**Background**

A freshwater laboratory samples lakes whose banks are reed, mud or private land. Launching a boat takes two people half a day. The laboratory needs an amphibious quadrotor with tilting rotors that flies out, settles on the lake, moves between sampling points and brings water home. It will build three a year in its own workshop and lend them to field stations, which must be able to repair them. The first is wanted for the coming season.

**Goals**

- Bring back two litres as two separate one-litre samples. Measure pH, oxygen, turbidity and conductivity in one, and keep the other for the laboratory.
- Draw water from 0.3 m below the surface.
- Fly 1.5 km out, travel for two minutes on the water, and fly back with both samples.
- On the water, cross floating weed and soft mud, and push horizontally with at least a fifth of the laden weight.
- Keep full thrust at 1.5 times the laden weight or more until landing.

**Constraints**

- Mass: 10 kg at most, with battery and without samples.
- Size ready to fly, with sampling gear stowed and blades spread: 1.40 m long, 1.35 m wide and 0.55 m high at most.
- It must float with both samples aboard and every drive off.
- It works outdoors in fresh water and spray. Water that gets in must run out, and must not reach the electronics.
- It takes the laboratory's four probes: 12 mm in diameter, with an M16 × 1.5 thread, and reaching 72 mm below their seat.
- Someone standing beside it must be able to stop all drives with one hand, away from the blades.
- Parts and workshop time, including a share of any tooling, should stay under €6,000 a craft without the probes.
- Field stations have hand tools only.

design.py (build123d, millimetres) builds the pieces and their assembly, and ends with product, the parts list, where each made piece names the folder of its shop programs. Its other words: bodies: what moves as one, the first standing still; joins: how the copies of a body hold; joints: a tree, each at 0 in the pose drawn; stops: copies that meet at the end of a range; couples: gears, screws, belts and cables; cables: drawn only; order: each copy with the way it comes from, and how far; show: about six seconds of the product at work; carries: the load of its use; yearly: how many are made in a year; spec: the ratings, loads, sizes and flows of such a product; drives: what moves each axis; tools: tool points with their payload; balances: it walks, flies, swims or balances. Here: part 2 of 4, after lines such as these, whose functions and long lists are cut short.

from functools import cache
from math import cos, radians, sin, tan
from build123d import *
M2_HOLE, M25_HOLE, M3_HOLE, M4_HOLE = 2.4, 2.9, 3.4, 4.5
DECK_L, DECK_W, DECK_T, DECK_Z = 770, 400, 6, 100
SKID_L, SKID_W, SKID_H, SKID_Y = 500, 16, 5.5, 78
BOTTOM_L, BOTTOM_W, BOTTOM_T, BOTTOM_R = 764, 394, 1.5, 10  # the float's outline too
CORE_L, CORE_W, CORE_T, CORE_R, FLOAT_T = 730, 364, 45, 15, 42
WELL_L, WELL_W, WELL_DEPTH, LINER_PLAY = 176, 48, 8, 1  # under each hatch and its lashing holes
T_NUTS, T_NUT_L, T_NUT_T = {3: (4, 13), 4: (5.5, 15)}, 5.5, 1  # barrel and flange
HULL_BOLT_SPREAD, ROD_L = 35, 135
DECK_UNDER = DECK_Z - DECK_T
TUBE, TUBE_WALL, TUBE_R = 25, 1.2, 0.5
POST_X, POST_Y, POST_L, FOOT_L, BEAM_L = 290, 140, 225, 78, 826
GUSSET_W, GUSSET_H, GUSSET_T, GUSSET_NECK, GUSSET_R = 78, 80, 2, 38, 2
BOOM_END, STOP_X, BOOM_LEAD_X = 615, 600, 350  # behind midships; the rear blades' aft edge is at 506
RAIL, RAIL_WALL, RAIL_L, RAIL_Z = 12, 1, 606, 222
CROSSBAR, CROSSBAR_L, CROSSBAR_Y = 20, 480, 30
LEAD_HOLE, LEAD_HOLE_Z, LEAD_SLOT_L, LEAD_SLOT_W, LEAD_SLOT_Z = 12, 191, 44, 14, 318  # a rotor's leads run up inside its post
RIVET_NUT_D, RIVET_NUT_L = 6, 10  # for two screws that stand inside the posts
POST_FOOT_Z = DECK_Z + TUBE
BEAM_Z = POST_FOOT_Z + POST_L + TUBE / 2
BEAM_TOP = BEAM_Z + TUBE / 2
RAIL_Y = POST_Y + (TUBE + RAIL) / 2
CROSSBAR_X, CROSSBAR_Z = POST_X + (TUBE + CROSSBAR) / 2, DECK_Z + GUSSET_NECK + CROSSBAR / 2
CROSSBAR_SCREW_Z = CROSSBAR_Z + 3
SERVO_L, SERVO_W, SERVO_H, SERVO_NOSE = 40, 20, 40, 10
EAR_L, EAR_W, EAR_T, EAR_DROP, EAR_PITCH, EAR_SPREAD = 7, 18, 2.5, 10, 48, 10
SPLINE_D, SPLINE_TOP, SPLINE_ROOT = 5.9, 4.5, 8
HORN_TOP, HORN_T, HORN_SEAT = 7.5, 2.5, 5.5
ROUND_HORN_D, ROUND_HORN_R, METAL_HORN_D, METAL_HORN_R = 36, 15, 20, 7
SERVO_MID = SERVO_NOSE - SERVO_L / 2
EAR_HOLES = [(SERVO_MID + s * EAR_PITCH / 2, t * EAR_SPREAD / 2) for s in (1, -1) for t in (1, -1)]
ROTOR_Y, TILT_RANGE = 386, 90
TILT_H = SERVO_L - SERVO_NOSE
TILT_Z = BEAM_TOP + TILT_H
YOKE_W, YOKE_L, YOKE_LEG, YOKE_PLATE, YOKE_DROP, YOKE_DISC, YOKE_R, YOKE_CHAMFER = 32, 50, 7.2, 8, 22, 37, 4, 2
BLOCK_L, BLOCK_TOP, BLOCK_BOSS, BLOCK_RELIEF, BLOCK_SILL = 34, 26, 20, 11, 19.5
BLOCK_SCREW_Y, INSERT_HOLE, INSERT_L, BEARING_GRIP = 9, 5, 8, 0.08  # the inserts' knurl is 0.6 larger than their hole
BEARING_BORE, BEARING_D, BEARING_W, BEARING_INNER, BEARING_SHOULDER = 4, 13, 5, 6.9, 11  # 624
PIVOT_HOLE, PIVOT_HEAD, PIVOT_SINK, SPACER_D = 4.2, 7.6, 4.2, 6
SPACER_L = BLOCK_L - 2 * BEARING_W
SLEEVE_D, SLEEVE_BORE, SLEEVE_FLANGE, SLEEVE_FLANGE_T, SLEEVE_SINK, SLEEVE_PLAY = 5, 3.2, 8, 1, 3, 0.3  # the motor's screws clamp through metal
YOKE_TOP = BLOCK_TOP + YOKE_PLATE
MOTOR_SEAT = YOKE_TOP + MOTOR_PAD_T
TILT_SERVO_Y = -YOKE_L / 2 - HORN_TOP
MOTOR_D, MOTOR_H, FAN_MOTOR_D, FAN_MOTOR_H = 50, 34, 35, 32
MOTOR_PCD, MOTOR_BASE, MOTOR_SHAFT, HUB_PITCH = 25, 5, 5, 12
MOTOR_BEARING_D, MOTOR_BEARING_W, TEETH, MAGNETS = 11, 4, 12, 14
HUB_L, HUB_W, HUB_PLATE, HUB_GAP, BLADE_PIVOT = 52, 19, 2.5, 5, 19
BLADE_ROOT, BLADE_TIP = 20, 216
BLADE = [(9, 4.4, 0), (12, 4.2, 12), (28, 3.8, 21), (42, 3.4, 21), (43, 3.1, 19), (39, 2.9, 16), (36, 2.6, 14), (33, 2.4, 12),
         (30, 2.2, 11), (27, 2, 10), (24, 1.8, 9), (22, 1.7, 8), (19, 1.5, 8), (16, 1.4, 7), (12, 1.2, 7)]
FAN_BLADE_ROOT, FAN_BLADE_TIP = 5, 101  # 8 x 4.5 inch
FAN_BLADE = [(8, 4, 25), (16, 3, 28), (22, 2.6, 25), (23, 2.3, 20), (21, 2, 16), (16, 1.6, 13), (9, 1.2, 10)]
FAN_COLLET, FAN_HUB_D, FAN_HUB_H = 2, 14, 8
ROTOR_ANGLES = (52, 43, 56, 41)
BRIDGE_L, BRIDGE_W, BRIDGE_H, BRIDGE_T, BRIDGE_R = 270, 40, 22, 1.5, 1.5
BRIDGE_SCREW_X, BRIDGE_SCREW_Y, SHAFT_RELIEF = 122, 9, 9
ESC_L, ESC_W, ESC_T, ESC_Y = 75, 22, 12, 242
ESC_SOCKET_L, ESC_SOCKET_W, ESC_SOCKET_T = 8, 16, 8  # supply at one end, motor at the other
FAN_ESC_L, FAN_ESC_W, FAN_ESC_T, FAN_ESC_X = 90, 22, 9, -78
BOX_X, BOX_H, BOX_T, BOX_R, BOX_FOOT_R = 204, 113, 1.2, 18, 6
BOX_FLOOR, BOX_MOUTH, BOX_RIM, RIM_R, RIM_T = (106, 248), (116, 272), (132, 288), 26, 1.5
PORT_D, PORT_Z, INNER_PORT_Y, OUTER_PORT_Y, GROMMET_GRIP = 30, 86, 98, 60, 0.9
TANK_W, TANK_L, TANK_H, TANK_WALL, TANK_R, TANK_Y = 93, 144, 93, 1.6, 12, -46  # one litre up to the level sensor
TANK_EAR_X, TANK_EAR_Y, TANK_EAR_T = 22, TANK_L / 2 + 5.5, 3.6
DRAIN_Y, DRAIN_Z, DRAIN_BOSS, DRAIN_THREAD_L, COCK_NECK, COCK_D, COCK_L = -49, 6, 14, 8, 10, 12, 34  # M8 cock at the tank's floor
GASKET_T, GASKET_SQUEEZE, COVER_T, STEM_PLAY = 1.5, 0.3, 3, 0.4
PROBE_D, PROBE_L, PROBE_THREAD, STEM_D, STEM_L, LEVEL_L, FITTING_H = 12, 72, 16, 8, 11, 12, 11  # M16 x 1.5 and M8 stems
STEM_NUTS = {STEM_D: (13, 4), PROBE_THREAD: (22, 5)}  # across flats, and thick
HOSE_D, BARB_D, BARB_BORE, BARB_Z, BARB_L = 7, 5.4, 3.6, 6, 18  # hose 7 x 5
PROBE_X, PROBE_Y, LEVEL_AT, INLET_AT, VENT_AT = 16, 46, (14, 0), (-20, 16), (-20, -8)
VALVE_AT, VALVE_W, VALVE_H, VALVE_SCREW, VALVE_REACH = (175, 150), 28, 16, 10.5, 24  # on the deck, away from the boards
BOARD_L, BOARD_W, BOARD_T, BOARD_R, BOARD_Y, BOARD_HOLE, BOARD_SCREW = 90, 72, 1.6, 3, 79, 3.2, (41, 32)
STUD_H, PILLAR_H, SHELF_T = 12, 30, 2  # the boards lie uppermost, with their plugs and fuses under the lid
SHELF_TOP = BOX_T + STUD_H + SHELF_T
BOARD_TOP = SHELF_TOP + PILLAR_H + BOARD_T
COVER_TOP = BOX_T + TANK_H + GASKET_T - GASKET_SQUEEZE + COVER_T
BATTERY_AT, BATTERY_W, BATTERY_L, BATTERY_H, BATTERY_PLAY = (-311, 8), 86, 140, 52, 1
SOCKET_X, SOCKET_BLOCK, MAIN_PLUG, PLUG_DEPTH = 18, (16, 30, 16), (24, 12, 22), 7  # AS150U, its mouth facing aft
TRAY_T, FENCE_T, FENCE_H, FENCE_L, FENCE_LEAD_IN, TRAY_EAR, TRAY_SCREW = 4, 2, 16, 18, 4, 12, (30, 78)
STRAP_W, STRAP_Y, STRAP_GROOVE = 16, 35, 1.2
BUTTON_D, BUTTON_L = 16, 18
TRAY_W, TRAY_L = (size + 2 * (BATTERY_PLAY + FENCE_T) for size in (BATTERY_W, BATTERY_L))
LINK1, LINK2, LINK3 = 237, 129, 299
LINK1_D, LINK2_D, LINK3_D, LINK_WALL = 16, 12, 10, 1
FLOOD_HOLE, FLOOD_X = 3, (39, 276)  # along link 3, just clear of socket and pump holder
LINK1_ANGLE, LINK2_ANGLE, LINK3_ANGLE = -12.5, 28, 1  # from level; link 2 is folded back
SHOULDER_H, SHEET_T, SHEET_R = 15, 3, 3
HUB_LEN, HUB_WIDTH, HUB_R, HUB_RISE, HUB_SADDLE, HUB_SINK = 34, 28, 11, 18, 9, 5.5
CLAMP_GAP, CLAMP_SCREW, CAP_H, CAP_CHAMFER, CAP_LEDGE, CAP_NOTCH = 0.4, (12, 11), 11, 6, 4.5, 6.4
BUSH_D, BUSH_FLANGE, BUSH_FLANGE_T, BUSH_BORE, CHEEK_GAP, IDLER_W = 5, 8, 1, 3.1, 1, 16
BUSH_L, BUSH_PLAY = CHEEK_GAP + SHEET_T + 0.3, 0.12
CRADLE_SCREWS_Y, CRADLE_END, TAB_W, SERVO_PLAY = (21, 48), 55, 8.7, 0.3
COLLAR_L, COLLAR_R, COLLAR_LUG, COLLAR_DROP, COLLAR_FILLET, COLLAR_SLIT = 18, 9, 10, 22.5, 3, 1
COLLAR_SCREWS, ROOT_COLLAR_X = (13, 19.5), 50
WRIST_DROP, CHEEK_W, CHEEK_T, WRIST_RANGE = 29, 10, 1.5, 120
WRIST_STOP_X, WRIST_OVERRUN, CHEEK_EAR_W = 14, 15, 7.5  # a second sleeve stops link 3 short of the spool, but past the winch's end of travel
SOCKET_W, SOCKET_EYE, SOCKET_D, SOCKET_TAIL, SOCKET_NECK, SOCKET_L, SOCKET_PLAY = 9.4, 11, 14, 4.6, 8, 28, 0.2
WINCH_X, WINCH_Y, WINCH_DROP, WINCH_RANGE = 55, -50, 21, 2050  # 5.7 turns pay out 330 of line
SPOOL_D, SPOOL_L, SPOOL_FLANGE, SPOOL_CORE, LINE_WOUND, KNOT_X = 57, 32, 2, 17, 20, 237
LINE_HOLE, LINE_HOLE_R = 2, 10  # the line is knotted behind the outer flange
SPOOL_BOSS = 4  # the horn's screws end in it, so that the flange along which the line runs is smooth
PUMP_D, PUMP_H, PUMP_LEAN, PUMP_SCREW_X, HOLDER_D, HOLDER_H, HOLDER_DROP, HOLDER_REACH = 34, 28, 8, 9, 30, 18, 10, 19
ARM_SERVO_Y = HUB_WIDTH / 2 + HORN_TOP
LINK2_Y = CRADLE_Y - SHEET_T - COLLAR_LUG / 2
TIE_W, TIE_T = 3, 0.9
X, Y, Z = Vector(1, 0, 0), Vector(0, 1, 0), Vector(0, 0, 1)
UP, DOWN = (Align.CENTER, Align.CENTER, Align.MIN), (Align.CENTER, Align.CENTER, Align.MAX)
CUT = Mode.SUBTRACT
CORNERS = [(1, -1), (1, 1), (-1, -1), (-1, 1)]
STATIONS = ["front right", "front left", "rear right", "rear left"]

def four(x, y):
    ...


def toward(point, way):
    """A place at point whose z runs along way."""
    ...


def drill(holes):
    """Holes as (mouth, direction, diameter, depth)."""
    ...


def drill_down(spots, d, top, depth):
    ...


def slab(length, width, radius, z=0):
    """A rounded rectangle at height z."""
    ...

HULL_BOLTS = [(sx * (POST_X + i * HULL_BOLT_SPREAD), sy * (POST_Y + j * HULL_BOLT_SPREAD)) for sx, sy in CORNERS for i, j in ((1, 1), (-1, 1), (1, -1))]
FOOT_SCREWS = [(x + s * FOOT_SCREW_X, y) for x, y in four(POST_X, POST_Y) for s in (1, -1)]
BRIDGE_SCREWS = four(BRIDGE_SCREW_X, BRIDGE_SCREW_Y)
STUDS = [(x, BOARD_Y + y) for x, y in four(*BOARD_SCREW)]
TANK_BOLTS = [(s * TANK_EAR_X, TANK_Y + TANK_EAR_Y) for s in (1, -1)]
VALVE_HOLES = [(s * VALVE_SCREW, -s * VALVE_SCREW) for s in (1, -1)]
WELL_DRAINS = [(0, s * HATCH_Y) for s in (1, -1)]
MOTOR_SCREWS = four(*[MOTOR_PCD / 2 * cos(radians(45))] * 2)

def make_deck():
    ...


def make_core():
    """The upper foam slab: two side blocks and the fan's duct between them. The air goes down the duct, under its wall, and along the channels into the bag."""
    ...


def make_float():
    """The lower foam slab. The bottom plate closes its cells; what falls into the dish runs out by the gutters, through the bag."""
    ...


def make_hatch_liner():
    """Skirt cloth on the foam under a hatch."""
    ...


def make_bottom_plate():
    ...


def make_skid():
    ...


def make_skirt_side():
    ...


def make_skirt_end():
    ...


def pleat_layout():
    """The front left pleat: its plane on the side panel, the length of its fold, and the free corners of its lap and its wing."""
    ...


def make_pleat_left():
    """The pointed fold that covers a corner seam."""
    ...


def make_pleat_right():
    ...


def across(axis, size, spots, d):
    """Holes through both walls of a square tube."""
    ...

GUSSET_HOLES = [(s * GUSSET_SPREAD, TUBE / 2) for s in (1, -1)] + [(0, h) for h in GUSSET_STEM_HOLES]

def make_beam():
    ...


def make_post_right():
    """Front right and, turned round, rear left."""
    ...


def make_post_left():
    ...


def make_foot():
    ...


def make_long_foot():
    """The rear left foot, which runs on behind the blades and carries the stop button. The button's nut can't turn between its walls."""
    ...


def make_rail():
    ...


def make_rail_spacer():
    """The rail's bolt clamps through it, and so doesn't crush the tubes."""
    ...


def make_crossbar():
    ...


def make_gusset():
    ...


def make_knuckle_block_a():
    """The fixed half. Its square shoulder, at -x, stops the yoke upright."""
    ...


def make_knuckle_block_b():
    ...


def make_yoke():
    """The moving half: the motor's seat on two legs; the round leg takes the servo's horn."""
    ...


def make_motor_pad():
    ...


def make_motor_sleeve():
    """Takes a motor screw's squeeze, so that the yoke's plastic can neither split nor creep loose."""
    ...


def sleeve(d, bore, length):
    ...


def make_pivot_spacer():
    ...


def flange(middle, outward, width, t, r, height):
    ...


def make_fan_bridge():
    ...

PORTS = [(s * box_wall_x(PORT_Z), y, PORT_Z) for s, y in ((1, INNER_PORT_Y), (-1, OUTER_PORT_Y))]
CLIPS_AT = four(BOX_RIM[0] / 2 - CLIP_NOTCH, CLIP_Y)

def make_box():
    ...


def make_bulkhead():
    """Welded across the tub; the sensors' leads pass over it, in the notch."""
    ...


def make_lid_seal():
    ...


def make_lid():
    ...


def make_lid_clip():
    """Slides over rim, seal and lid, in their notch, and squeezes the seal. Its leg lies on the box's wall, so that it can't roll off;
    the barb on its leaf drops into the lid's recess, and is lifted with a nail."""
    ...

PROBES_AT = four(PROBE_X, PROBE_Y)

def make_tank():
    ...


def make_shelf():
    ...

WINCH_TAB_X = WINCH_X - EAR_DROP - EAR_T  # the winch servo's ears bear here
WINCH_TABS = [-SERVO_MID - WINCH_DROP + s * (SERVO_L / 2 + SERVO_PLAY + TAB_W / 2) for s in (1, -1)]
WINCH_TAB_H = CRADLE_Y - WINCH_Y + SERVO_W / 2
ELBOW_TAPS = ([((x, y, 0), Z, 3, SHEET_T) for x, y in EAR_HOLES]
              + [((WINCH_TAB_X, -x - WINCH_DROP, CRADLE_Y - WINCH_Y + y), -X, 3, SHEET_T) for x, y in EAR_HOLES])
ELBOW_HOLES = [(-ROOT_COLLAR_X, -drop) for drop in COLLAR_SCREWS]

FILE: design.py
def elbow_base():
    """The flat part of the elbow cradle. The servo's seat is open at the top, so that the servo goes in with its lead on."""
    left, right = (SERVO_MID + s * (SERVO_L / 2 + SERVO_PLAY) for s in (-1, 1))
    seat = [(right, 14), (right, -SERVO_W / 2 - SERVO_PLAY), (left, -SERVO_W / 2 - SERVO_PLAY), (left, 14)]
    edge, top, low = WINCH_TAB_X - SHEET_T - SHEET_R, WINCH_TABS[0] + TAB_W / 2, WINCH_TABS[1] - TAB_W / 2
    tail, under = -ROOT_COLLAR_X - 5, -COLLAR_DROP - 1.5
    return [(tail, -9.5), (tail, under), (12, under), (edge - 8, low), (edge, low), (edge, low + TAB_W), (edge - 2, low + TAB_W),
            (edge - 2, top - TAB_W), (edge, top - TAB_W), (edge, top), (edge - 8, top), (18, 14), *seat, (-39.5, 14), (-39.5, -9.5)]


def make_elbow_cradle():
    with BuildPart() as cradle:
        with BuildSketch():
            Polygon(*elbow_base(), align=None)
        extrude(amount=SHEET_T)
        for y in WINCH_TABS:
            flange((WINCH_TAB_X - SHEET_T - SHEET_R, y, 0), X, TAB_W, SHEET_T, SHEET_R, WINCH_TAB_H)
        drill_down(ELBOW_HOLES, M25_HOLE, SHEET_T, SHEET_T)
        drill(ELBOW_TAPS)
    return cradle.part


HUB_TOP = HUB_RISE - CLAMP_GAP
HUB_TAP_DEPTH, HUB_DRILL_DEPTH = 9, 11


def hub_profile():
    with BuildSketch() as profile:
        with BuildLine():
            lean = radians(18)
            touch = [(s * HUB_R * cos(2 * lean), -HUB_R * sin(2 * lean)) for s in (1, -1)]
            Polyline(touch[0], (HUB_LEN / 2, HUB_SADDLE), (HUB_LEN / 2, HUB_TOP), (-HUB_LEN / 2, HUB_TOP), (-HUB_LEN / 2, HUB_SADDLE), touch[1])
            ThreePointArc(touch[1], (0, -HUB_R), touch[0])
        make_face()
    return profile.sketch


def make_link_hub():
    """Joins a servo's horn (at +y) to link 1; the same at shoulder and elbow."""
    with BuildPart() as hub:
        extrude(Plane.XZ * hub_profile(), HUB_WIDTH / 2, both=True)
        drill([((-HUB_LEN / 2, 0, HUB_RISE), X, LINK1_D, HUB_LEN)])
        for s in (1, -1):
            mouth = (s * METAL_HORN_R, -HUB_WIDTH / 2, 0)
            drill([(mouth, Y, M3_HOLE, HUB_WIDTH), (mouth, Y, 6, HUB_SINK)])
        for mouth, way in [((x, y, HUB_TOP), -Z) for x, y in four(*CLAMP_SCREW)] + [((0, -HUB_WIDTH / 2, 0), Y)]:
            drill([(mouth, way, 3, HUB_TAP_DEPTH), (mouth, way, 2.5, HUB_DRILL_DEPTH)])
    return hub.part


def make_clamp_cap():
    """Origin on the tube's axis."""
    with BuildPart() as cap:
        with Locations((0, 0, CLAMP_GAP)):
            Box(HUB_LEN, HUB_WIDTH, CAP_H - CLAMP_GAP, align=UP)
        chamfer(cap.edges().filter_by(Axis.X).group_by(Axis.Z)[-1], CAP_CHAMFER)
        drill([((-HUB_LEN / 2, 0, 0), X, LINK1_D, HUB_LEN)])
        with BuildSketch(Plane.XY.offset(CAP_LEDGE)):
            with Locations([(x, y * 1.5) for x, y in four(*CLAMP_SCREW)]):
                SlotCenterToCenter(CLAMP_SCREW[1], CAP_NOTCH, rotation=90)
        extrude(amount=CAP_H, mode=CUT)
        drill_down(four(*CLAMP_SCREW), M3_HOLE, CAP_LEDGE, CAP_LEDGE)
    return cap.part


def collar_profile():
    with BuildSketch() as profile:
        Circle(COLLAR_R)
        Rectangle(COLLAR_LUG, COLLAR_DROP, align=(Align.CENTER, Align.MAX))
        fillet(profile.vertices().filter_by(lambda v: -COLLAR_R < v.Y < -1), COLLAR_FILLET)
    return profile.sketch


def make_tube_collar():
    """A slit collar for link 2: its two screws draw the slit shut."""
    with BuildPart() as collar:
        extrude(Plane.YZ * collar_profile(), COLLAR_L / 2, both=True)
        drill([((-COLLAR_L / 2, 0, 0), X, LINK2_D, COLLAR_L)])
        Box(COLLAR_L, COLLAR_SLIT, COLLAR_DROP, align=DOWN, mode=CUT)
        drill(across(Y, COLLAR_LUG, [(0, 0, -drop) for drop in COLLAR_SCREWS], M25_HOLE))
    return collar.part


WRIST_STOP = Vector(WRIST_STOP_X, (SOCKET_D + BUSH_D) / 2).rotate(Axis.Z, WRIST_OVERRUN)  # from the wrist's axis: along link 3, and above it


def make_wrist_cheek():
    stop = WRIST_STOP.rotate(Axis.Z, LINK3_ANGLE - LINK2_ANGLE) - Y * WRIST_DROP
    with BuildPart() as cheek:
        with BuildSketch():
            top = COLLAR_SCREWS[0] + 1
            with Locations((0, -(top + WRIST_DROP) / 2)):
                SlotCenterToCenter(WRIST_DROP - top, CHEEK_W, rotation=90)
            for root in (Vector(0, -top), Vector(0, -COLLAR_SCREWS[1])):
                SlotCenterPoint((root + stop) / 2, stop, CHEEK_EAR_W)
        extrude(amount=CHEEK_T)
        drill_down([(0, -drop) for drop in COLLAR_SCREWS], M25_HOLE, CHEEK_T, CHEEK_T)
        drill_down([(0, -WRIST_DROP), (stop.X, stop.Y)], BUSH_BORE + 0.1, CHEEK_T, CHEEK_T)
    return cheek.part


def make_wrist_sleeve():
    return sleeve(BUSH_D, BUSH_BORE, COLLAR_LUG)


def make_idler_bush():
    with BuildPart() as bush:
        Cylinder(BUSH_FLANGE / 2, BUSH_FLANGE_T, align=UP)
        Cylinder((BUSH_D - BUSH_PLAY) / 2, BUSH_L, align=DOWN)
        Hole(BUSH_BORE / 2)
    return bush.part


SOCKET_PROFILE = [(-SOCKET_TAIL, SOCKET_EYE / 2 - 2), (2 - SOCKET_TAIL, SOCKET_EYE / 2), (SOCKET_NECK, SOCKET_EYE / 2), (SOCKET_NECK + 3, SOCKET_D / 2), (SOCKET_L, SOCKET_D / 2)]
SOCKET_HOLES = [((0, -SOCKET_W / 2, 0), Y, BUSH_D + SOCKET_PLAY, SOCKET_W), ((SOCKET_L, 0, 0), -X, LINK3_D + 0.2, SOCKET_L - SOCKET_NECK - 4)]


def make_wrist_socket():
    """Origin on the wrist's axis; link 3 is bonded in along +x."""
    with BuildPart() as socket:
        with BuildSketch():
            Polygon((SOCKET_L, 0), *SOCKET_PROFILE[::-1], (-SOCKET_TAIL, 0), align=None)
        revolve(axis=Axis.X)
        with Locations([(SOCKET_NECK, s * (SOCKET_W / 2 + 1)) for s in (1, -1)]):  # flats for the cheeks
            Box(SOCKET_NECK + SOCKET_TAIL, 2, SOCKET_EYE, align=(Align.MAX, Align.CENTER, Align.CENTER), mode=CUT)
        drill(SOCKET_HOLES)
        mouth, way, d, depth = SOCKET_HOLES[1]
        with Locations(toward(Vector(mouth) + way * depth, way)):  # the drill's point
            Cone(d / 2, 0, 0.3 * d, align=UP, mode=CUT)
    return socket.part


def make_link_3_tube():
    """Socket and pump holder close its ends, so a cross hole near each lets it flood and drain. It starts at the pump."""
    with BuildPart() as tube:
        add(sleeve(LINK3_D, LINK3_D - 2 * LINK_WALL, LINK3_L))
        drill(across(X, LINK3_D + 2, [(0, 0, LINK3 - x) for x in FLOOD_X], FLOOD_HOLE))
    return tube.part


def make_pump_holder():
    """Origin on link 3's axis; the pump hangs under it."""
    with BuildPart() as holder:
        with Locations((0, 0, -HOLDER_DROP)):
            Cylinder(HOLDER_D / 2, HOLDER_H, align=UP)
        chamfer(holder.edges().sort_by(Axis.Z)[-1], 2)
        way = -X.rotate(Axis.Y, -PUMP_LEAN)
        with Locations(toward((0, 0, 0), way)):
            Cylinder(SOCKET_D / 2 - 0.2, HOLDER_REACH, align=UP)
        drill([(way * HOLDER_REACH, -way, LINK3_D + 0.2, HOLDER_REACH)])
        screws = [(0, s * PUMP_SCREW_X) for s in (1, -1)]
        drill_down(screws, M3_HOLE, HOLDER_H - HOLDER_DROP, HOLDER_H)
        drill_down(screws, 6, HOLDER_H - HOLDER_DROP, 3)
    return holder.part


SPOOL_PROFILE = [(ROUND_HORN_D / 2, -SPOOL_BOSS), (ROUND_HORN_D / 2, 0), (SPOOL_D / 2, 0), (SPOOL_D / 2, SPOOL_FLANGE), (SPOOL_CORE / 2, SPOOL_FLANGE),
                 (SPOOL_CORE / 2, SPOOL_L - SPOOL_FLANGE), (SPOOL_D / 2, SPOOL_L - SPOOL_FLANGE), (SPOOL_D / 2, SPOOL_L)]
SPOOL_TAPS = [((s * ROUND_HORN_R, 0, -SPOOL_BOSS), Z, 2, SPOOL_BOSS + SPOOL_FLANGE) for s in (1, -1)]
SPOOL_HOLES = [((0, LINE_HOLE_R, SPOOL_L), -Z, LINE_HOLE, SPOOL_FLANGE)]


def make_spool():
    with BuildPart() as spool:
        with BuildSketch(Plane.XZ):
            Polygon((M3_HOLE / 2, -SPOOL_BOSS), *SPOOL_PROFILE, (M3_HOLE / 2, SPOOL_L), align=None)
        revolve(axis=Axis.Z)
        drill(SPOOL_TAPS + SPOOL_HOLES)
    return spool.part


# ================================================================ Bought units

def tapped(d, mouth, way, depth, male=False):
    return {"male": male, "d": d, "pitch": {3: 0.5, 4: 0.7, 5: 0.8, 8: 1.25, 16: 1.5}[d], "from": list(mouth), "to": list(Vector(mouth) + way * depth)}


def outrunner_stator(d, h):
    """Base, bearing tube and twelve laminated teeth."""
    with BuildPart() as stator:
        Cylinder(d / 2, MOTOR_BASE, align=UP)
        chamfer(stator.edges().sort_by(Axis.Z)[0], 1)
        Cylinder(MOTOR_BEARING_D / 2 + 1.5, h - 6, align=UP)
        with BuildSketch(Plane.XY.offset(MOTOR_BASE + 4)):
            Circle(0.24 * d)
            with PolarLocations(0, TEETH):
                Polygon(*[(r * d, w * d) for r, w in ((0.2, -0.025), (0.39, -0.025), (0.39, -0.08), (0.41, -0.085), (0.42, 0),
                                                      (0.41, 0.085), (0.39, 0.08), (0.39, 0.025), (0.2, 0.025))], align=None)
        extrude(amount=h - 18)
        drill([((0, 0, 0), Z, SHAFT_RELIEF, h), ((0, 0, 0), Z, MOTOR_BEARING_D, MOTOR_BEARING_W + 2), ((0, 0, h - 6), -Z, MOTOR_BEARING_D, MOTOR_BEARING_W)])
        drill_down(MOTOR_SCREWS, 3, MOTOR_BASE, MOTOR_BASE)
    return stator.part


def outrunner_winding(d, h):
    """A coil on each tooth, and the ring that joins them."""
    with BuildPart() as winding:
        with BuildSketch(*[Plane.YZ.rotated((0, 0, 360 * k / TEETH)).offset(0.26 * d).shift_origin(
                Vector(0.26 * d, 0, MOTOR_BASE + 4 + (h - 18) / 2).rotate(Axis.Z, 360 * k / TEETH)) for k in range(TEETH)]):
            Rectangle(0.125 * d, h - 14)
            Rectangle(0.05 * d, h - 18, mode=CUT)
        extrude(amount=0.12 * d)
        add(Pos(0, 0, MOTOR_BASE + 1.2) * sleeve(0.66 * d, 0.56 * d, 1.2))
    return winding.part


def outrunner_bell(d, h):
    """Can, fourteen magnets, vented top, shaft and clip."""
    with BuildPart() as bell:
        with BuildSketch(Plane.XZ):
            Polygon((0, 1), (4, 1), (4, 2), (MOTOR_SHAFT / 2, 2), (MOTOR_SHAFT / 2, h - 6), (3.3, h - 6), (3.3, h - 5), (0.2 * d, h - 5), (0.22 * d, h - 2.5),
                    (d / 2 - 3.5, h - 2.5), (d / 2 - 1.2, h - 5), (d / 2 - 1.2, MOTOR_BASE + 0.7), (d / 2, MOTOR_BASE + 0.7), (d / 2, h - 3.5), (d / 2 - 2.5, h), (0, h), align=None)
        revolve(axis=Axis.Z)
        with BuildSketch(Plane.XY.offset(MOTOR_BASE + 4)):
            with PolarLocations(0.43 * d, MAGNETS):
                Rectangle(0.07 * d - 0.9, 0.15 * d, align=(Align.MIN, Align.CENTER))
        extrude(amount=h - 18)
        with BuildSketch(Plane.XY.offset(h)):
            with PolarLocations(0.33 * d, 6, 30):
                SlotOverall(0.22 * d, 0.12 * d, rotation=90)
        extrude(amount=-2.5, mode=CUT)
    return bell.part


HUB_SCREWS = [(0, s * HUB_PITCH / 2) for s in (1, -1)]


def make_motor_bell():
    with BuildPart() as bell:
        add(outrunner_bell(MOTOR_D, MOTOR_H))
        drill_down(HUB_SCREWS, 3, MOTOR_H, 5)
    return bell.part


def make_fan_bell():
    with BuildPart() as bell:
        add(outrunner_bell(FAN_MOTOR_D, FAN_MOTOR_H))
        with Locations((0, 0, FAN_MOTOR_H)):
            Cylinder(FAN_HUB_D / 2, FAN_COLLET, align=UP)
            Cylinder(MOTOR_SHAFT / 2, FAN_COLLET + FAN_HUB_H + 9, align=UP)
    return bell.part


def blade(rows, root, tip, z):
    """Along +x, with its leading edge at +y."""
    with BuildPart() as wing:
        for k, (chord, thickness, pitch) in enumerate(rows):
            lead = rows[0][0] / 2 + 0.2 * (chord - rows[0][0])
            section = lambda side: [(lead - chord * f, side * thickness * t) for f, t in ((0, 0), (0.08, 0.36), (0.35, 0.5), (0.7, 0.36), (1, 0))]
            with BuildSketch(Plane.YZ.offset(root + (tip - root) * k / (len(rows) - 1)) * Pos(0, z) * Rot(Z=pitch)):
                with BuildLine():
                    Spline(section(1))
                    Spline(section(-1))
                make_face()
        loft()
    return wing.part


@cache
def make_propeller_ccw():
    """Two folding blades between two hub plates."""
    wing = blade(BLADE, BLADE_ROOT, BLADE_TIP, HUB_PLATE + HUB_GAP / 2)
    with BuildPart() as prop:
        with BuildSketch(Plane.XY, Plane.XY.offset(HUB_PLATE + HUB_GAP)):
            SlotOverall(HUB_L, 13)
            Circle(HUB_W / 2)
        extrude(amount=HUB_PLATE)
        with BuildSketch():
            SlotOverall(HUB_W - 2, 4.6, rotation=90)
            with Locations((BLADE_PIVOT, 0), (-BLADE_PIVOT, 0)):
                Circle(6.2)
        extrude(amount=2 * HUB_PLATE + HUB_GAP)
        with Locations([(s * BLADE_PIVOT, 0, 2 * HUB_PLATE + HUB_GAP) for s in (1, -1)]):
            Cone(4.5, 3.2, 2, align=UP)
        drill_down(HUB_SCREWS, 3.1, 2 * HUB_PLATE + HUB_GAP, 2 * HUB_PLATE + HUB_GAP)
        with PolarLocations(0, 2):
            add(wing)
    return prop.part


def make_propeller_cw():
    with BuildPart() as prop:
        mirror(make_propeller_ccw(), Plane.XZ)
    return prop.part


def make_fan_propeller():
    with BuildPart() as prop:
        Cylinder(FAN_HUB_D / 2 + 1, FAN_HUB_H, align=UP)
        wing = blade(FAN_BLADE, FAN_BLADE_ROOT, FAN_BLADE_TIP, FAN_HUB_H / 2)
        with PolarLocations(0, 2):
            add(wing)
        Hole(MOTOR_SHAFT / 2 + 0.05)
    return prop.part


def make_servo_case():
    """Origin on the output's axis, in the top face."""
    with BuildPart() as case:
        with BuildSketch():
            with Locations((SERVO_MID, 0)):
                RectangleRounded(SERVO_L, SERVO_W, 1.5)
        extrude(amount=-SERVO_H)
        for z in (-15, -33):  # seams of the three-part case
            with BuildSketch(Plane.XY.offset(z)):
                with Locations((SERVO_MID, 0)):
                    Rectangle(SERVO_L, SERVO_W)
                    RectangleRounded(SERVO_L - 0.6, SERVO_W - 0.6, 1.2, mode=CUT)
            extrude(amount=-0.5, mode=CUT)
        with Locations((SERVO_MID, 0, -EAR_DROP)):
            Box(SERVO_L + 2 * EAR_L, EAR_W, EAR_T, align=DOWN)
        Cylinder(6.5, 1, align=UP)
        drill_down(EAR_HOLES, 3.6, -EAR_DROP, EAR_T)
        drill_down([(0, 0)], SPLINE_D + 0.1, 1, SPLINE_ROOT + 1)
        drill([((SERVO_MID + x, y, -SERVO_H), Z, 3.6, 1.5) for x, y in four(17, 7)])
    return case.part


def make_servo_output():
    with BuildPart() as output:
        with Locations((0, 0, SPLINE_TOP)):
            Cylinder(SPLINE_D / 2, SPLINE_TOP + SPLINE_ROOT, align=DOWN)
        drill_down([(0, 0)], 3, SPLINE_TOP, 8)
    return output.part


def horn(d, radius, hole):
    """In the servo's coordinates."""
    with BuildPart() as disc:
        with Locations((0, 0, HORN_TOP)):
            Cylinder(d / 2, HORN_T, align=DOWN)
            Cylinder(4.3, HORN_TOP - 1.5, align=DOWN)
        drill([((0, 0, 0), Z, SPLINE_D, SPLINE_TOP), ((0, 0, 0), Z, 3.2, HORN_TOP), ((0, 0, HORN_SEAT), Z, 6.2, HORN_TOP)])
        drill_down([(radius, 0), (-radius, 0), (0, radius), (0, -radius)], hole, HORN_TOP, HORN_T)
    return disc.part


def brick(length, width, height, radius=2):
    with BuildPart() as unit:
        extrude(slab(length, width, radius), height)
        chamfer(unit.edges().group_by(Axis.Z)[-1], radius / 2)
    return unit.part


def make_speed_controller():
    with BuildPart() as controller:
        add(brick(ESC_W, ESC_L - 2 * ESC_SOCKET_L, ESC_T, 4))
        with Locations((0, 0, ESC_T / 2)):
            Box(ESC_SOCKET_W, ESC_L, ESC_SOCKET_T)
    return controller.part


SOCKET_MOUTH = Plane((SOCKET_X, 0, BATTERY_H + SOCKET_BLOCK[2] / 2), x_dir=Y, z_dir=-X).location


def make_battery():
    with BuildPart() as pack:
        add(brick(BATTERY_W, BATTERY_L, BATTERY_H, 4))
        with Locations((SOCKET_X, 0, BATTERY_H)):
            Box(*SOCKET_BLOCK, align=(Align.MIN, Align.CENTER, Align.MIN))
        with Locations(SOCKET_MOUTH):
            Box(MAIN_PLUG[0] - 3, MAIN_PLUG[1] - 2, PLUG_DEPTH, align=DOWN, mode=CUT)
    return pack.part


def make_battery_plug():
    with BuildPart() as plug:
        Box(*MAIN_PLUG, align=UP)
        chamfer(plug.edges().filter_by(Axis.Z), 2)
        Box(MAIN_PLUG[0] - 2.96, MAIN_PLUG[1] - 1.96, PLUG_DEPTH, align=DOWN)
    return plug.part


def make_bench_socket():
    """An XT60 housing along +x, lying on its side."""
    with BuildPart() as socket:
        Box(24, 16, 8, align=UP)
        chamfer(socket.edges().filter_by(Axis.X).group_by(Axis.Y)[0], 2)
    return socket.part


def make_stop_button():
    with BuildPart() as button:
        Cylinder(BUTTON_D / 2, BUTTON_L, align=DOWN)
        Cylinder(BUTTON_D / 2 + 2, 4, align=UP)
        with Locations((0, 0, 4)):
            Cone(12, 9, 7, align=UP)
    return button.part


def fitting(thread, length, d=STEM_D):
    """A probe or sensor that hangs from the tank's cover by its threaded stem."""
    with BuildPart() as probe:
        with BuildSketch():
            RegularPolygon(thread / 2 + 2, 6, major_radius=False)
        extrude(amount=FITTING_H)
        Cylinder(thread / 2, STEM_L, align=DOWN)
        Cylinder(d / 2, length, align=DOWN)
        chamfer(probe.edges().sort_by(Axis.Z)[0], 0.8)
    return probe.part


def stem_nut(d):
    flats, thick = STEM_NUTS[d]
    with BuildPart() as nut:
        with BuildSketch():
            RegularPolygon(flats / 2, 6, major_radius=False)
        extrude(amount=-thick)
        Hole(d / 2)
    return nut.part


def make_hose_elbow():
    with BuildPart() as elbow:
        add(fitting(STEM_D, STEM_L))
        with Locations(toward((0, 0, BARB_Z), -X)):
            Cylinder(BARB_D / 2, BARB_L, align=UP)
        drill([((0, 0, -STEM_L), Z, 4.5, STEM_L + BARB_Z + 2.5), ((-BARB_L, 0, BARB_Z), X, BARB_BORE, BARB_L)])
    return elbow.part


def make_drain_cock():
    """Origin on the tank's wall, +z outward, its handle toward +x; drawn shut."""
    with BuildPart() as cock:
        with BuildSketch(Plane.XZ):
            half = [(STEM_D / 2, -DRAIN_THREAD_L + 1), (STEM_D / 2, 0), (COCK_NECK / 2, 0), (COCK_NECK / 2, 10), (COCK_D / 2, 10), (COCK_D / 2, 24), (BARB_D / 2, 24), (BARB_D / 2, COCK_L)]
            Polygon((0, half[0][1]), *half, (0, COCK_L), align=None)
        revolve(axis=Axis.Z)
        with Locations(toward((0, 0, 18), X)):
            Cylinder(3, 10, align=UP)
        with Locations((13, 0, 18)):
            Box(6, 18, 3)
        drill([((0, 0, -DRAIN_THREAD_L), Z, 5, DRAIN_THREAD_L + 14), ((0, 0, COCK_L), -Z, BARB_BORE, 12)])
    return cock.part


VALVE_PORTS = {"pump": (1, 5), "front": (1, -4), "rear": (-1, 0)}  # the end in x, and y

def make_valve():
    with BuildPart() as valve:
        add(brick(VALVE_W, VALVE_W, VALVE_H, 1))
        Cylinder(11, 38, align=UP)
        for end, y in VALVE_PORTS.values():
            with Locations(toward((0, y, VALVE_H / 2), end * X)):
                Cylinder(BARB_D / 2, VALVE_REACH, align=UP)
        drill_down(VALVE_HOLES, M3_HOLE, VALVE_H, VALVE_H)
    return valve.part


def make_camera():
    with BuildPart() as camera:
        add(brick(14, 12, 14, 1.5))
        with Locations(toward((0, 0, 7), X)):
            Cylinder(4, 13, align=UP)
        with Locations(toward((13, 0, 7), X)):
            Cylinder(6, 4, align=UP)
    return camera.part


def rotor_leads(name):
    return {name + " +": 3.2, name + " -": 3.2, name + " pulses": 2}


# The leads through each port (rear inner, rear outer, front inner, front outer), and their diameters
BETWEEN = {"payload +": 2, "payload -": 2, "link": 1.6, "level": 1.6}
PORT_LEADS = [{"receiver": 2, **BETWEEN, "fan +": 2.6, "fan -": 2.6, "fan pulses": 1.6, "bench +": 3.2, "bench -": 3.2,
               **{lead: d for name in STATIONS for lead, d in rotor_leads(name).items()}},
              {"battery +": 5, "battery -": 5, "button": 2}, BETWEEN,
              {"shoulder": 2.6, "elbow": 2.2, "winch": 2.2, "pump": 2.4, "camera": 1.6, "valve": 2}]


def lanes(leads, radius):
    """Where each lead goes through a grommet: on one circle, or if they are many in the middle and on two."""
    rings = [(len(leads), 0.45 * radius)] if len(leads) < 8 else [(1, 0), (7, 0.35 * radius), (14, 0.68 * radius)]
    return dict(zip(leads, [Vector(r, 0).rotate(Axis.Z, 360 * k / count) for count, r in rings for k in range(count)]))


def grommet(d, wall, leads, grip=GROMMET_GRIP):
    """It has a tight hole for each lead, which seals and grips it."""
    with BuildPart() as bung:
        Cylinder(d / 2 + grip, wall)
        with Locations([toward((0, 0, s * (wall - grip) / 2), s * Z) for s in (1, -1)]):  # the lips pinch the wall
            Cylinder(d / 2 + 2, 2, align=UP)
        drill([(at + Z * 3, -Z, leads[lead], 6) for lead, at in lanes(leads, d / 2).items()])
    return bung.part


def make_pump():
    with BuildPart() as pump:
        Cylinder(PUMP_D / 2, PUMP_H, align=DOWN)
        chamfer(pump.edges().sort_by(Axis.Z)[0], 4)
        with Locations(toward((0, 0, -12), X)):  # strainer
            Cylinder(7, PUMP_D / 2 + 4, align=UP)
        with Locations(toward((0, 0, -7), -X)):  # outlet
            Cylinder(BARB_D / 2, PUMP_D / 2 + 10, align=UP)
        drill([((PUMP_D / 2 + 4, y, z - 12), -X, 3, 4) for y, z in four(2.5, 2.5)] + [((-PUMP_D / 2 - 10, 0, -7), X, BARB_BORE, 10)])
        drill_down([(0, s * PUMP_SCREW_X) for s in (1, -1)], 3, 0, 8)
    return pump.part


def tie(inside, head, width=TIE_W):
    """A band drawn tight round an outline, with its head at the point given."""
    with BuildPart() as band:
        with BuildSketch():
            add(inside)
            offset(amount=TIE_T)
            with Locations(head):
                Rectangle(4, 4, align=(Align.CENTER, Align.MIN))
            add(inside, mode=CUT)
        extrude(amount=width / 2, both=True)
    return band.part


def straight_tie(*half, width=TIE_W):
    """Round an outline that is symmetric about y; half runs from top to bottom."""
    points = [*half[::-1], *[(-x, y) for x, y in half if x]]
    with BuildSketch() as inside:
        Polygon(*points, align=None)
    return tie(inside.sketch, (half[0][0] - 3, half[0][1]), width)


def link_tie(d, room):
    """Round a tube, with room beside it for hose and leads."""
    with BuildSketch() as inside:
        with Locations((0, -room / 2)):
            SlotCenterToCenter(room, d, rotation=90)
    return tie(inside.sketch, (0, d / 2))


# ---- Standard parts: head diameter, head height, top diameter, key
HEADS = {"ISO4762": {2.5: (4.5, 2.5, 4.1, 2), 3: (5.5, 3, 5, 2.5), 4: (7, 4, 6.3, 3)},
         "ISO7380": {3: (5.7, 1.65, 3, 2)},
         "ISO7045": {2: (4, 1.6, 2.4, 1.2), 2.5: (5, 2.1, 2.9, 1.5), 3: (5.6, 2.4, 3.2, 1.8), 4: (8, 3.1, 4.9, 2.4)},
         "TAPPING": {2.9: (5.5, 2.4, 3.6, 1.8)}}
NUTS = {2: (4, 1.6), 2.5: (5, 2), 3: (5.5, 2.4), 4: (7, 3.2), 5: (8, 4.7)}
LOCKNUT_H = {3: 4, 4: 5, 5: 6.2}
WASHERS = {4: (4.3, 9, 0.8), 5: (5.3, 10, 1)}


@cache
def standard(name):
    norm, size = name.split()
    d, length = [*map(float, size.lstrip("M").split("x")), 0][:2]
    if norm == "ISO7089":
        bore, outside, thickness = WASHERS[d]
        return sleeve(outside, bore, thickness)
    with BuildPart() as part:
        if norm == "INSERT":
            Cylinder((d + 1) / 2, length, align=DOWN)
            Hole(d / 2)
        elif norm == "ROD":
            Cylinder(d / 2, length, align=DOWN)
            chamfer(part.edges().sort_by(Axis.Z)[0], 0.12 * d)
        elif norm in ("ISO4032", "ISO10511"):
            flats, height = NUTS[d]
            with BuildSketch():
                RegularPolygon(flats / 2, 6, major_radius=False)
            extrude(amount=height)
            if norm == "ISO10511":
                Cylinder(0.47 * flats, LOCKNUT_H[d], align=UP)
            Hole(d / 2)
        else:
            wide, height, top, key = HEADS[norm][d]
            head = [(d / 2, 0), (wide / 2, 0), (wide / 2, height * {"ISO4762": 0.9, "ISO7380": 0.3}.get(norm, 0.45)), (top / 2, height)]
            tip = [(0.1 * d, -length), (d / 2, 0.8 * d - length)] if norm == "TAPPING" else [(0.38 * d, -length), (d / 2, 0.12 * d - length)]
            with BuildSketch(Plane.XZ):
                Polygon((0, -length), *tip, *head, (0, height), align=None)
            revolve(axis=Axis.Z)
            with BuildSketch(Plane.XY.offset(height)):
                if norm in ("ISO7045", "TAPPING"):
                    Rectangle(1.4 * key, 0.35 * key)
                    Rectangle(0.35 * key, 1.4 * key)
                else:
                    RegularPolygon(key / 2, 6, major_radius=False)
            extrude(amount=-0.55 * key, mode=CUT)
    return part.part


def standoff(length):
    with BuildPart() as pillar:
        with BuildSketch():
            RegularPolygon(NUTS[3][0] / 2, 6, major_radius=False)
        extrude(amount=length)
        drill_down([(0, 0)], 3, length, 8)
        Cylinder(1.5, 6, align=DOWN)
    return pillar.part


def t_nut(d):
    barrel, brim = T_NUTS[d]
    with BuildPart() as nut:
        Cylinder(barrel / 2 + 0.03, T_NUT_L, align=UP)
        Cylinder(brim / 2, T_NUT_T, align=DOWN)
        Hole(d / 2)
    return nut.part


# Screws that touch the ABS knuckles have a nylon patch, as liquid thread-locker cracks ABS; so have the two in the spool. Others without a locknut, or a thread that they cut
# themselves, take medium thread-locker, which also seals those that enter an air cell.
SCREWS = {
    "Hull rod": f"ROD M4x{ROD_L}", "Hull washer": "ISO7089 M4", "Hull nut": "ISO4032 M4",
    "Foot screw": "ISO4762 M4x8", "Foot gusset screw": "ISO7045 M3x35", "Top gusset screw": "ISO4762 M3x45", "Gusset nut": "ISO4032 M3",
    "Rail screw": "ISO4762 M3x45", "Rail nut": "ISO10511 M3", "Crossbar screw": "ISO4762 M4x12",
    "Block screw": "ISO4762 M4x8", "Block insert": f"INSERT M4x{INSERT_L}",
    "Pivot bolt": "ISO4762 M4x60", "Pivot washer": "ISO7089 M4", "Pivot nut": "ISO10511 M4",
    "Motor screw": "ISO7380 M3x12", "Propeller screw": "ISO7380 M3x14",
    "Horn screw": "ISO7380 M3x6", "Yoke screw": "ISO7045 M2x20", "Yoke nut": "ISO4032 M2",
    "Fan motor screw": "ISO7380 M3x6", "Fan washer": "ISO7089 M5", "Fan nut": "ISO10511 M5",
    "Deck screw": "ISO7045 M3x10", "Tray screw": "ISO7045 M3x12", "Valve screw": "ISO7045 M3x25", "Board screw": "ISO7045 M3x6", "Cover screw": "TAPPING 2.9x13",
    "Cradle screw": "ISO4762 M3x5", "Ear screw": "ISO7045 M3x6",
    "Hub screw": "ISO4762 M3x25", "Cap screw": "ISO4762 M3x12", "Idler screw": "ISO7380 M3x12",
    "Collar screw": "ISO4762 M2.5x16", "Collar nut": "ISO4032 M2.5", "Wrist bolt": "ISO7380 M3x20", "Wrist nut": "ISO10511 M3",
    "Spool screw": "ISO4762 M3x45", "Flange screw": "ISO7045 M2x8", "Pump screw": "ISO4762 M3x20",
}


def fix(name, places):
    return [place * standard(SCREWS[name]) for place in places]


# ================================================================ Places

def turned(sign):
    return Rot(Z=0 if sign > 0 else 180)


KNUCKLES = [Pos(sx * POST_X, sy * ROTOR_Y, TILT_Z) * turned(sy) for sx, sy in CORNERS]
MOTORS = [k * Pos(0, 0, MOTOR_SEAT) for k in KNUCKLES]
ROTORS = [Pos(m.position) * Rot(Z=angle) for m, angle in zip(MOTORS, ROTOR_ANGLES)]
TILT_SERVOS = [k * Plane((0, TILT_SERVO_Y, 0), x_dir=Z, z_dir=Y).location for k in KNUCKLES]
FAN = Pos(0, 0, DECK_Z) * Rot(X=180)
FOOT_GUSSETS = [Plane((x, y + s * TUBE / 2, DECK_Z), x_dir=-s * X, z_dir=s * Y).location for x, y in four(POST_X, POST_Y) for s in (1, -1)]
TOP_GUSSETS = [Plane((x + s * TUBE / 2, y, BEAM_TOP), x_dir=-s * Y, z_dir=s * X).location for x, y in four(POST_X, POST_Y) for s in (1, -1)]
# screws go in from the outside of the frame
FOOT_PINS = [FOOT_GUSSETS[2 * k + (sy < 0)] * Pos(x, y, GUSSET_T) for k, (_, sy) in enumerate(CORNERS) for x, y in GUSSET_HOLES]
TOP_PINS = [TOP_GUSSETS[2 * k + (sx < 0)] * Pos(x, y, GUSSET_T) for k, (sx, _) in enumerate(CORNERS) for x, y in GUSSET_HOLES]
RAIL_PINS = [toward((sx * POST_X, sy * (RAIL_Y + RAIL / 2), RAIL_Z), sy * Y) for sx, sy in CORNERS]
BOXES = [Pos(-s * BOX_X, 0, DECK_Z) * turned(s) for s in (1, -1)]  # rear, front
COVERS = [b * Pos(0, TANK_Y, COVER_TOP) for b in BOXES]
BOARDS = [b * Pos(0, BOARD_Y, BOARD_TOP) for b in BOXES]
SHELVES = [b * Pos(0, BOARD_Y, SHELF_TOP) for b in BOXES]
TRAY = Pos(*BATTERY_AT, DECK_Z)
BATTERY = TRAY * Pos(0, 0, TRAY_T)
PLUG = BATTERY * SOCKET_MOUTH
BUTTON = Pos(-STOP_X, POST_Y, POST_FOOT_Z)
VALVE = Pos(*VALVE_AT, DECK_Z)
COCKS = [b * Plane((-TANK_W / 2, TANK_Y + DRAIN_Y, BOX_T + DRAIN_Z), x_dir=Z, z_dir=-X).location for b in BOXES]
CLIPS = [b * Pos(x, y, BOX_H) * turned(x) * Plane.XZ.location for b in BOXES for x, y in CLIPS_AT]
STEMS = [c * Pos(*at) for c in COVERS for at in (LEVEL_AT, INLET_AT, VENT_AT)]
PROBE_PLACES = [COVERS[1] * Pos(*at) for at in PROBES_AT]
UNDER_GASKET = Pos(0, 0, GASKET_SQUEEZE - GASKET_T - COVER_T)
DECK_PINS = [Pos(x, y, DECK_Z + BRIDGE_T) for x, y in BRIDGE_SCREWS] + [b * Pos(x, y, BOX_T + TANK_EAR_T) for b in BOXES for x, y in TANK_BOLTS]
STUD_PINS = [b * Pos(x, y, 0) for b in BOXES for x, y in STUDS]
WALL_LEAN = (BOX_MOUTH[0] - BOX_FLOOR[0]) / 2 / BOX_H
GROMMETS = [b * toward((x - s * BOX_T / 2, y, z), (s, 0, -WALL_LEAN)) for b in BOXES for s, (x, y, z) in zip((1, -1), PORTS)]
POST_GROMMETS = [Plane((sx * (POST_X - (TUBE - TUBE_WALL) / 2), sy * POST_Y, LEAD_HOLE_Z), x_dir=Z, z_dir=-sx * X).location for sx, sy in CORNERS]
POST_GROMMETS += [Plane((-BOOM_LEAD_X, POST_Y - (TUBE - TUBE_WALL) / 2, DECK_Z + TUBE / 2), x_dir=Z, z_dir=-Y).location]  # in the long foot
BENCH_SOCKET, FAN_PLUG = Pos(42, -119, DECK_Z), Pos(-53, -109, DECK_Z) * Rot(Z=-20)
RECEIVER = Pos(40, RAIL_Y, RAIL_Z + RAIL / 2)  # its compass is 120 or more from every heavy lead
CAMERA = Pos(205, RAIL_Y, RAIL_Z + RAIL / 2)

CRADLE = Pos(CROSSBAR_X, 0, CROSSBAR_Z + CROSSBAR / 2)
SHOULDER = CRADLE * Pos(0, 0, SHOULDER_H)
UPPER = SHOULDER * Rot(Y=-LINK1_ANGLE)
ELBOW = Pos((UPPER * Pos(LINK1, 0, 0)).position) * Rot(Y=-LINK2_ANGLE)  # link 2 runs along its -x
WRIST_COLLAR = ELBOW * Pos(-LINK2, LINK2_Y, 0)
WRIST = Pos((WRIST_COLLAR * Pos(0, 0, -WRIST_DROP)).position) * Rot(Y=-LINK3_ANGLE)
HUBS = [UPPER, UPPER * Pos(LINK1, 0, 0) * Rot(Z=180)]
SHOULDER_SERVO = SHOULDER * Plane((0, ARM_SERVO_Y, 0), x_dir=-X, z_dir=-Y).location
ELBOW_SERVO = ELBOW * Plane((0, -ARM_SERVO_Y, 0), x_dir=X, z_dir=Y).location
WINCH_SERVO = ELBOW * Plane((WINCH_X, WINCH_Y, -WINCH_DROP), x_dir=-Z, z_dir=X).location
ARM_HORNS = [h * Plane((0, ARM_SERVO_Y, 0), x_dir=X, z_dir=-Y).location for h in HUBS]
SPOOL = WINCH_SERVO * Pos(0, 0, HORN_TOP + SPOOL_BOSS)
HOLDER = WRIST * Pos(LINK3, 0, 0) * Rot(Y=PUMP_LEAN)
PUMP = HOLDER * Pos(0, 0, -HOLDER_DROP)
COLLAR_PINS = ([ELBOW * toward((-ROOT_COLLAR_X, LINK2_Y - COLLAR_LUG / 2, -drop), -Y) for drop in COLLAR_SCREWS]
               + [WRIST_COLLAR * toward((0, COLLAR_LUG / 2 + CHEEK_T, -drop), Y) for drop in COLLAR_SCREWS])
WRIST_SLEEVES = [WRIST * toward((at.X, -COLLAR_LUG / 2, at.Y), Y) for at in (Vector(), WRIST_STOP)]
WRIST_PINS = [place * Pos(0, 0, -CHEEK_T) * Rot(X=180) for place in WRIST_SLEEVES]
LINK1_L, LINK2_L, LINK3_L = LINK1 + HUB_LEN, LINK2 - ROOT_COLLAR_X + COLLAR_L, LINK3 - SOCKET_NECK - 4


def behind(places, grip):
    """Where nuts and washers stand: grip along the screws from their heads."""
    return [place * Pos(0, 0, -grip) * Rot(X=180) for place in places]


def round_beam(y):
    return [Plane((sx * POST_X, sy * y, BEAM_Z), x_dir=X, z_dir=-Y).location for sx, sy in CORNERS]


def round_link(link, xs, lean):
    return [link * Plane((x, 0, 0), x_dir=Y, z_dir=X).location * Rot(Z=lean) for x in xs]


if __name__ == "__main__":
    h = TUBE / 2
    gusset, foot, beam, rail, rail_spacer, yoke, skid = make_gusset(), make_foot(), make_beam(), make_rail(), make_rail_spacer(), make_yoke(), make_skid()
    post_right, post_left, small_nut, large_nut = make_post_right(), make_post_left(), t_nut(3), t_nut(4)
    skirt_side, skirt_end, pleat_left, pleat_right, pleat_plane = make_skirt_side(), make_skirt_end(), make_pleat_left(), make_pleat_right(), pleat_layout()[0]
    flip = lambda v: Vector(v.X, -v.Y, v.Z)
    right_plane = Plane(flip(pleat_plane.origin), x_dir=flip(pleat_plane.x_dir), z_dir=flip(pleat_plane.z_dir))
    block_a, block_b, spacer = make_knuckle_block_a(), make_knuckle_block_b(), make_pivot_spacer()
    outer_ring, inner_ring = sleeve(BEARING_D, BEARING_INNER + 0.5, BEARING_W), sleeve(BEARING_INNER, BEARING_BORE, BEARING_W)
    seats = [k * toward((0, s * BLOCK_L / 2, 0), -s * Y) for k in KNUCKLES for s in (1, -1)]
    stator, winding, bell = outrunner_stator(MOTOR_D, MOTOR_H), outrunner_winding(MOTOR_D, MOTOR_H), make_motor_bell()
    motor_bearing, left_hand, right_hand = sleeve(MOTOR_BEARING_D, MOTOR_SHAFT + 0.06, MOTOR_BEARING_W), make_propeller_ccw(), make_propeller_cw()
    case, output, round_horn, metal_horn = make_servo_case(), make_servo_output(), horn(ROUND_HORN_D, ROUND_HORN_R, 2.2), horn(METAL_HORN_D, METAL_HORN_R, 3)
    box, lid, clip, tank, shelf, bulkhead, seal = make_box(), make_lid(), make_lid_clip(), make_tank(), make_shelf(), make_bulkhead(), make_lid_seal()
    probe, level, barb, cock = fitting(PROBE_THREAD, PROBE_L, PROBE_D), fitting(STEM_D, LEVEL_L), make_hose_elbow(), make_drain_cock()
    stud, pillar, esc, motor_pad, motor_sleeve = standoff(STUD_H), standoff(PILLAR_H), make_speed_controller(), make_motor_pad(), make_motor_sleeve()
    liner, post_grommet, wrist_sleeve = make_hatch_liner(), grommet(LEAD_HOLE, TUBE_WALL, rotor_leads(""), GROMMET_GRIP / 3), make_wrist_sleeve()
    strap = straight_tie((BATTERY_W / 2, TRAY_T + BATTERY_H), (TRAY_W / 2, TRAY_T), (TRAY_W / 2, STRAP_GROOVE), width=STRAP_W)
    sleeve_seats = [k * toward((x, y, BLOCK_TOP + SLEEVE_SINK), -Z) for k in KNUCKLES for x, y in MOTOR_SCREWS]
    hub, cap, collar, cheek = make_link_hub(), make_clamp_cap(), make_tube_collar(), make_wrist_cheek()
    servo_tie = straight_tie((SERVO_W / 2, h + SERVO_L), (h, h), (h, -h), (5, -h - 4))
    beam_tie, esc_tie = straight_tie((h, h), (h, -h), (5, -h - 4)), straight_tie((h, h), (h, -h), (ESC_W / 2, -h - ESC_T))
    gusset_tie, post_tie = straight_tie((h + GUSSET_T, h), (h + GUSSET_T, -h - 9)), straight_tie((h + GUSSET_T, h), (h + GUSSET_T, -h))
    crossbar_tie = straight_tie((CROSSBAR / 2, CROSSBAR / 2), (CROSSBAR / 2, -CROSSBAR / 2))
    under_rail = [(RAIL / 2, RAIL / 2), (FAN_ESC_W / 2, -RAIL / 2), (FAN_ESC_W / 2, -RAIL / 2 - FAN_ESC_T)]
    ties = link_tie(LINK1_D, 8), link_tie(LINK2_D, 9), link_tie(LINK3_D, 9)
    along_rail = lambda x: Plane((x, -RAIL_Y, RAIL_Z), x_dir=Y, z_dir=X).location
    pivots = [k * toward((0, PIVOT_SINK - YOKE_L / 2, 0), -Y) for k in KNUCKLES]
    yoke_pins = [k * toward((s * ROUND_HORN_R, -YOKE_L / 2 - HORN_T, 0), -Y) for k in KNUCKLES for s in (1, -1)]
    flange_pins = [SPOOL * toward((s * ROUND_HORN_R, 0, -SPOOL_BOSS - HORN_T), -Z) for s in (1, -1)]
    fan_hub = FAN * Pos(0, 0, FAN_MOTOR_H + FAN_COLLET)
    assembly = Compound(children=[
        Pos(0, 0, DECK_UNDER) * make_deck(),  # Deck-1
        Pos(0, 0, DECK_UNDER - CORE_T) * make_core(),  # Core-1
        *[Pos(x, y, DECK_UNDER - WELL_DEPTH) * liner for x, y in WELL_DRAINS],  # Hatch liner
        Pos(0, 0, SKID_H + BOTTOM_T) * make_float(),  # Float-1
        Pos(0, 0, SKID_H) * make_bottom_plate(),  # Bottom plate-1
        *[Pos(0, s * SKID_Y, SKID_H / 2) * skid for s in (-1, 1)],  # Skid
        *[turned(s) * Pos(0, DECK_W / 2, 0) * skirt_side for s in (-1, 1)],  # Skirt side
        *[Rot(Z=-s * 90) * Pos(0, DECK_L / 2, 0) * skirt_end for s in (1, -1)],  # Skirt end
        *[turned(s) * pleat_plane.location * pleat_left for s in (1, -1)],  # Pleat left
        *[turned(s) * right_plane.location * pleat_right for s in (1, -1)],  # Pleat right
        *[Pos(x, y, SKID_H) * large_nut for x, y in HULL_BOLTS],  # Hull T-nut
        *fix("Hull rod", [toward((x, y, SKID_H), -Z) for x, y in HULL_BOLTS]),  # Hull rod
        *fix("Hull washer", [Pos(x, y, DECK_Z) for x, y in HULL_BOLTS]),  # Hull washer
        *fix("Hull nut", [Pos(x, y, DECK_Z + WASHERS[4][2]) for x, y in HULL_BOLTS]),  # Hull nut

        *[Pos(x, y, DECK_Z + h) * foot for x, y in four(POST_X, POST_Y)[:3]],  # Foot
        Pos(-POST_X, POST_Y, DECK_Z + h) * make_long_foot(),  # Long foot-1
        *[turned(s) * Pos(POST_X, -POST_Y, POST_FOOT_Z) * post_right for s in (1, -1)],  # Post right
        *[turned(s) * Pos(POST_X, POST_Y, POST_FOOT_Z) * post_left for s in (1, -1)],  # Post left
        *[place * post_grommet for place in POST_GROMMETS],  # Post grommet
        *[Pos(s * POST_X, 0, BEAM_Z) * beam for s in (1, -1)],  # Beam
        *[turned(s) * Pos(0, RAIL_Y, RAIL_Z) * rail for s in (-1, 1)],  # Rail
        *[place * rail_spacer for place in behind(RAIL_PINS, RAIL_WALL)],  # Rail spacer
        Pos(CROSSBAR_X, CROSSBAR_Y, CROSSBAR_Z) * make_crossbar(),  # Crossbar-1
        *[place * gusset for place in FOOT_GUSSETS + TOP_GUSSETS],  # Gusset
        *fix("Foot screw", [Pos(x, y, DECK_Z + TUBE_WALL) for x, y in FOOT_SCREWS]),  # Foot screw
        *[Pos(x, y, DECK_UNDER) * large_nut for x, y in FOOT_SCREWS],  # Foot T-nut
        *fix("Foot gusset screw", FOOT_PINS),  # Foot gusset screw
        *fix("Top gusset screw", TOP_PINS),  # Top gusset screw
        *fix("Gusset nut", behind(FOOT_PINS + TOP_PINS, TUBE + 2 * GUSSET_T)),  # Gusset nut
        *fix("Rail screw", RAIL_PINS),  # Rail screw
        *fix("Rail nut", behind(RAIL_PINS, RAIL + TUBE)),  # Rail nut
        *fix("Crossbar screw", [toward((POST_X + h - TUBE_WALL, s * POST_Y, CROSSBAR_SCREW_Z), -X) for s in (-1, 1)]),  # Crossbar screw
        *[toward((POST_X + h, s * POST_Y, CROSSBAR_SCREW_Z), X) * sleeve(RIVET_NUT_D, 4, RIVET_NUT_L) for s in (-1, 1)],  # Rivet nut

        *[KNUCKLES[k] * block_a for k in (1, 2)],  # Knuckle block A
        *[KNUCKLES[k] * block_b for k in (0, 3)],  # Knuckle block B
        *fix("Block insert", [k * toward((0, s * BLOCK_SCREW_Y, -TILT_H), -Z) for k in KNUCKLES for s in (1, -1)]),  # Block insert
        *fix("Block screw", [k * toward((0, s * BLOCK_SCREW_Y, -TILT_H - TUBE_WALL), -Z) for k in KNUCKLES for s in (1, -1)]),  # Block screw
        *[seat * outer_ring for seat in seats],  # Bearing outer ring
        *[seat * inner_ring for seat in seats],  # Bearing inner ring
        *[k * toward((0, -SPACER_L / 2, 0), Y) * spacer for k in KNUCKLES],  # Pivot spacer
        *[k * yoke for k in KNUCKLES],  # Yoke
        *[k * Pos(0, 0, YOKE_TOP) * motor_pad for k in KNUCKLES],  # Motor pad
        *[seat * motor_sleeve for seat in sleeve_seats],  # Motor sleeve
        *fix("Pivot bolt", pivots),  # Pivot bolt
        *fix("Pivot washer", behind(pivots, YOKE_L - PIVOT_SINK)),  # Pivot washer
        *fix("Pivot nut", behind(pivots, YOKE_L - PIVOT_SINK + WASHERS[4][2])),  # Pivot nut
        *[s * case for s in TILT_SERVOS],  # Tilt servo
        *[s * output for s in TILT_SERVOS],  # Tilt servo output
        *[s * round_horn for s in TILT_SERVOS + [WINCH_SERVO]],  # Round horn
        *fix("Horn screw", [s * Pos(0, 0, HORN_SEAT) for s in TILT_SERVOS + ARM_HORNS]),  # Horn screw
        *fix("Yoke screw", yoke_pins),  # Yoke screw
        *fix("Yoke nut", behind(yoke_pins, HORN_T + YOKE_LEG)),  # Yoke nut
        *[m * stator for m in MOTORS],  # Motor stator
        *[m * winding for m in MOTORS],  # Motor winding
        *[m * Pos(0, 0, z) * motor_bearing for m in MOTORS for z in (2, MOTOR_H - 6 - MOTOR_BEARING_W)],  # Motor bearing
        *[r * bell for r in ROTORS],  # Motor bell
        *fix("Motor screw", [seat * Pos(0, 0, SLEEVE_FLANGE_T) for seat in sleeve_seats]),  # Motor screw
        *[ROTORS[k] * Pos(0, 0, MOTOR_H) * left_hand for k in (0, 3)],  # Propeller CCW
        *[ROTORS[k] * Pos(0, 0, MOTOR_H) * right_hand for k in (1, 2)],  # Propeller CW
        *fix("Propeller screw", [r * Pos(x, y, MOTOR_H + 2 * HUB_PLATE + HUB_GAP) for r in ROTORS for x, y in HUB_SCREWS]),  # Propeller screw
        *[toward((x, y, BEAM_Z - h), Z) * Rot(Y=180) * esc for x, y in four(POST_X, ESC_Y)],  # Speed controller

        Pos(0, 0, DECK_Z) * make_fan_bridge(),  # Fan bridge-1
        FAN * outrunner_stator(FAN_MOTOR_D, FAN_MOTOR_H),  # Fan stator-1
        FAN * outrunner_winding(FAN_MOTOR_D, FAN_MOTOR_H),  # Fan winding-1
        *[FAN * Pos(0, 0, z) * motor_bearing for z in (2, FAN_MOTOR_H - 6 - MOTOR_BEARING_W)],  # Fan bearing
        FAN * make_fan_bell(),  # Fan bell-1
        fan_hub * Pos(0, 0, FAN_HUB_H) * Rot(X=180) * Rot(Z=25) * make_fan_propeller(),  # Fan propeller-1
        *fix("Fan washer", [fan_hub * Pos(0, 0, FAN_HUB_H)]),  # Fan washer
        *fix("Fan nut", [fan_hub * Pos(0, 0, FAN_HUB_H + WASHERS[5][2])]),  # Fan nut
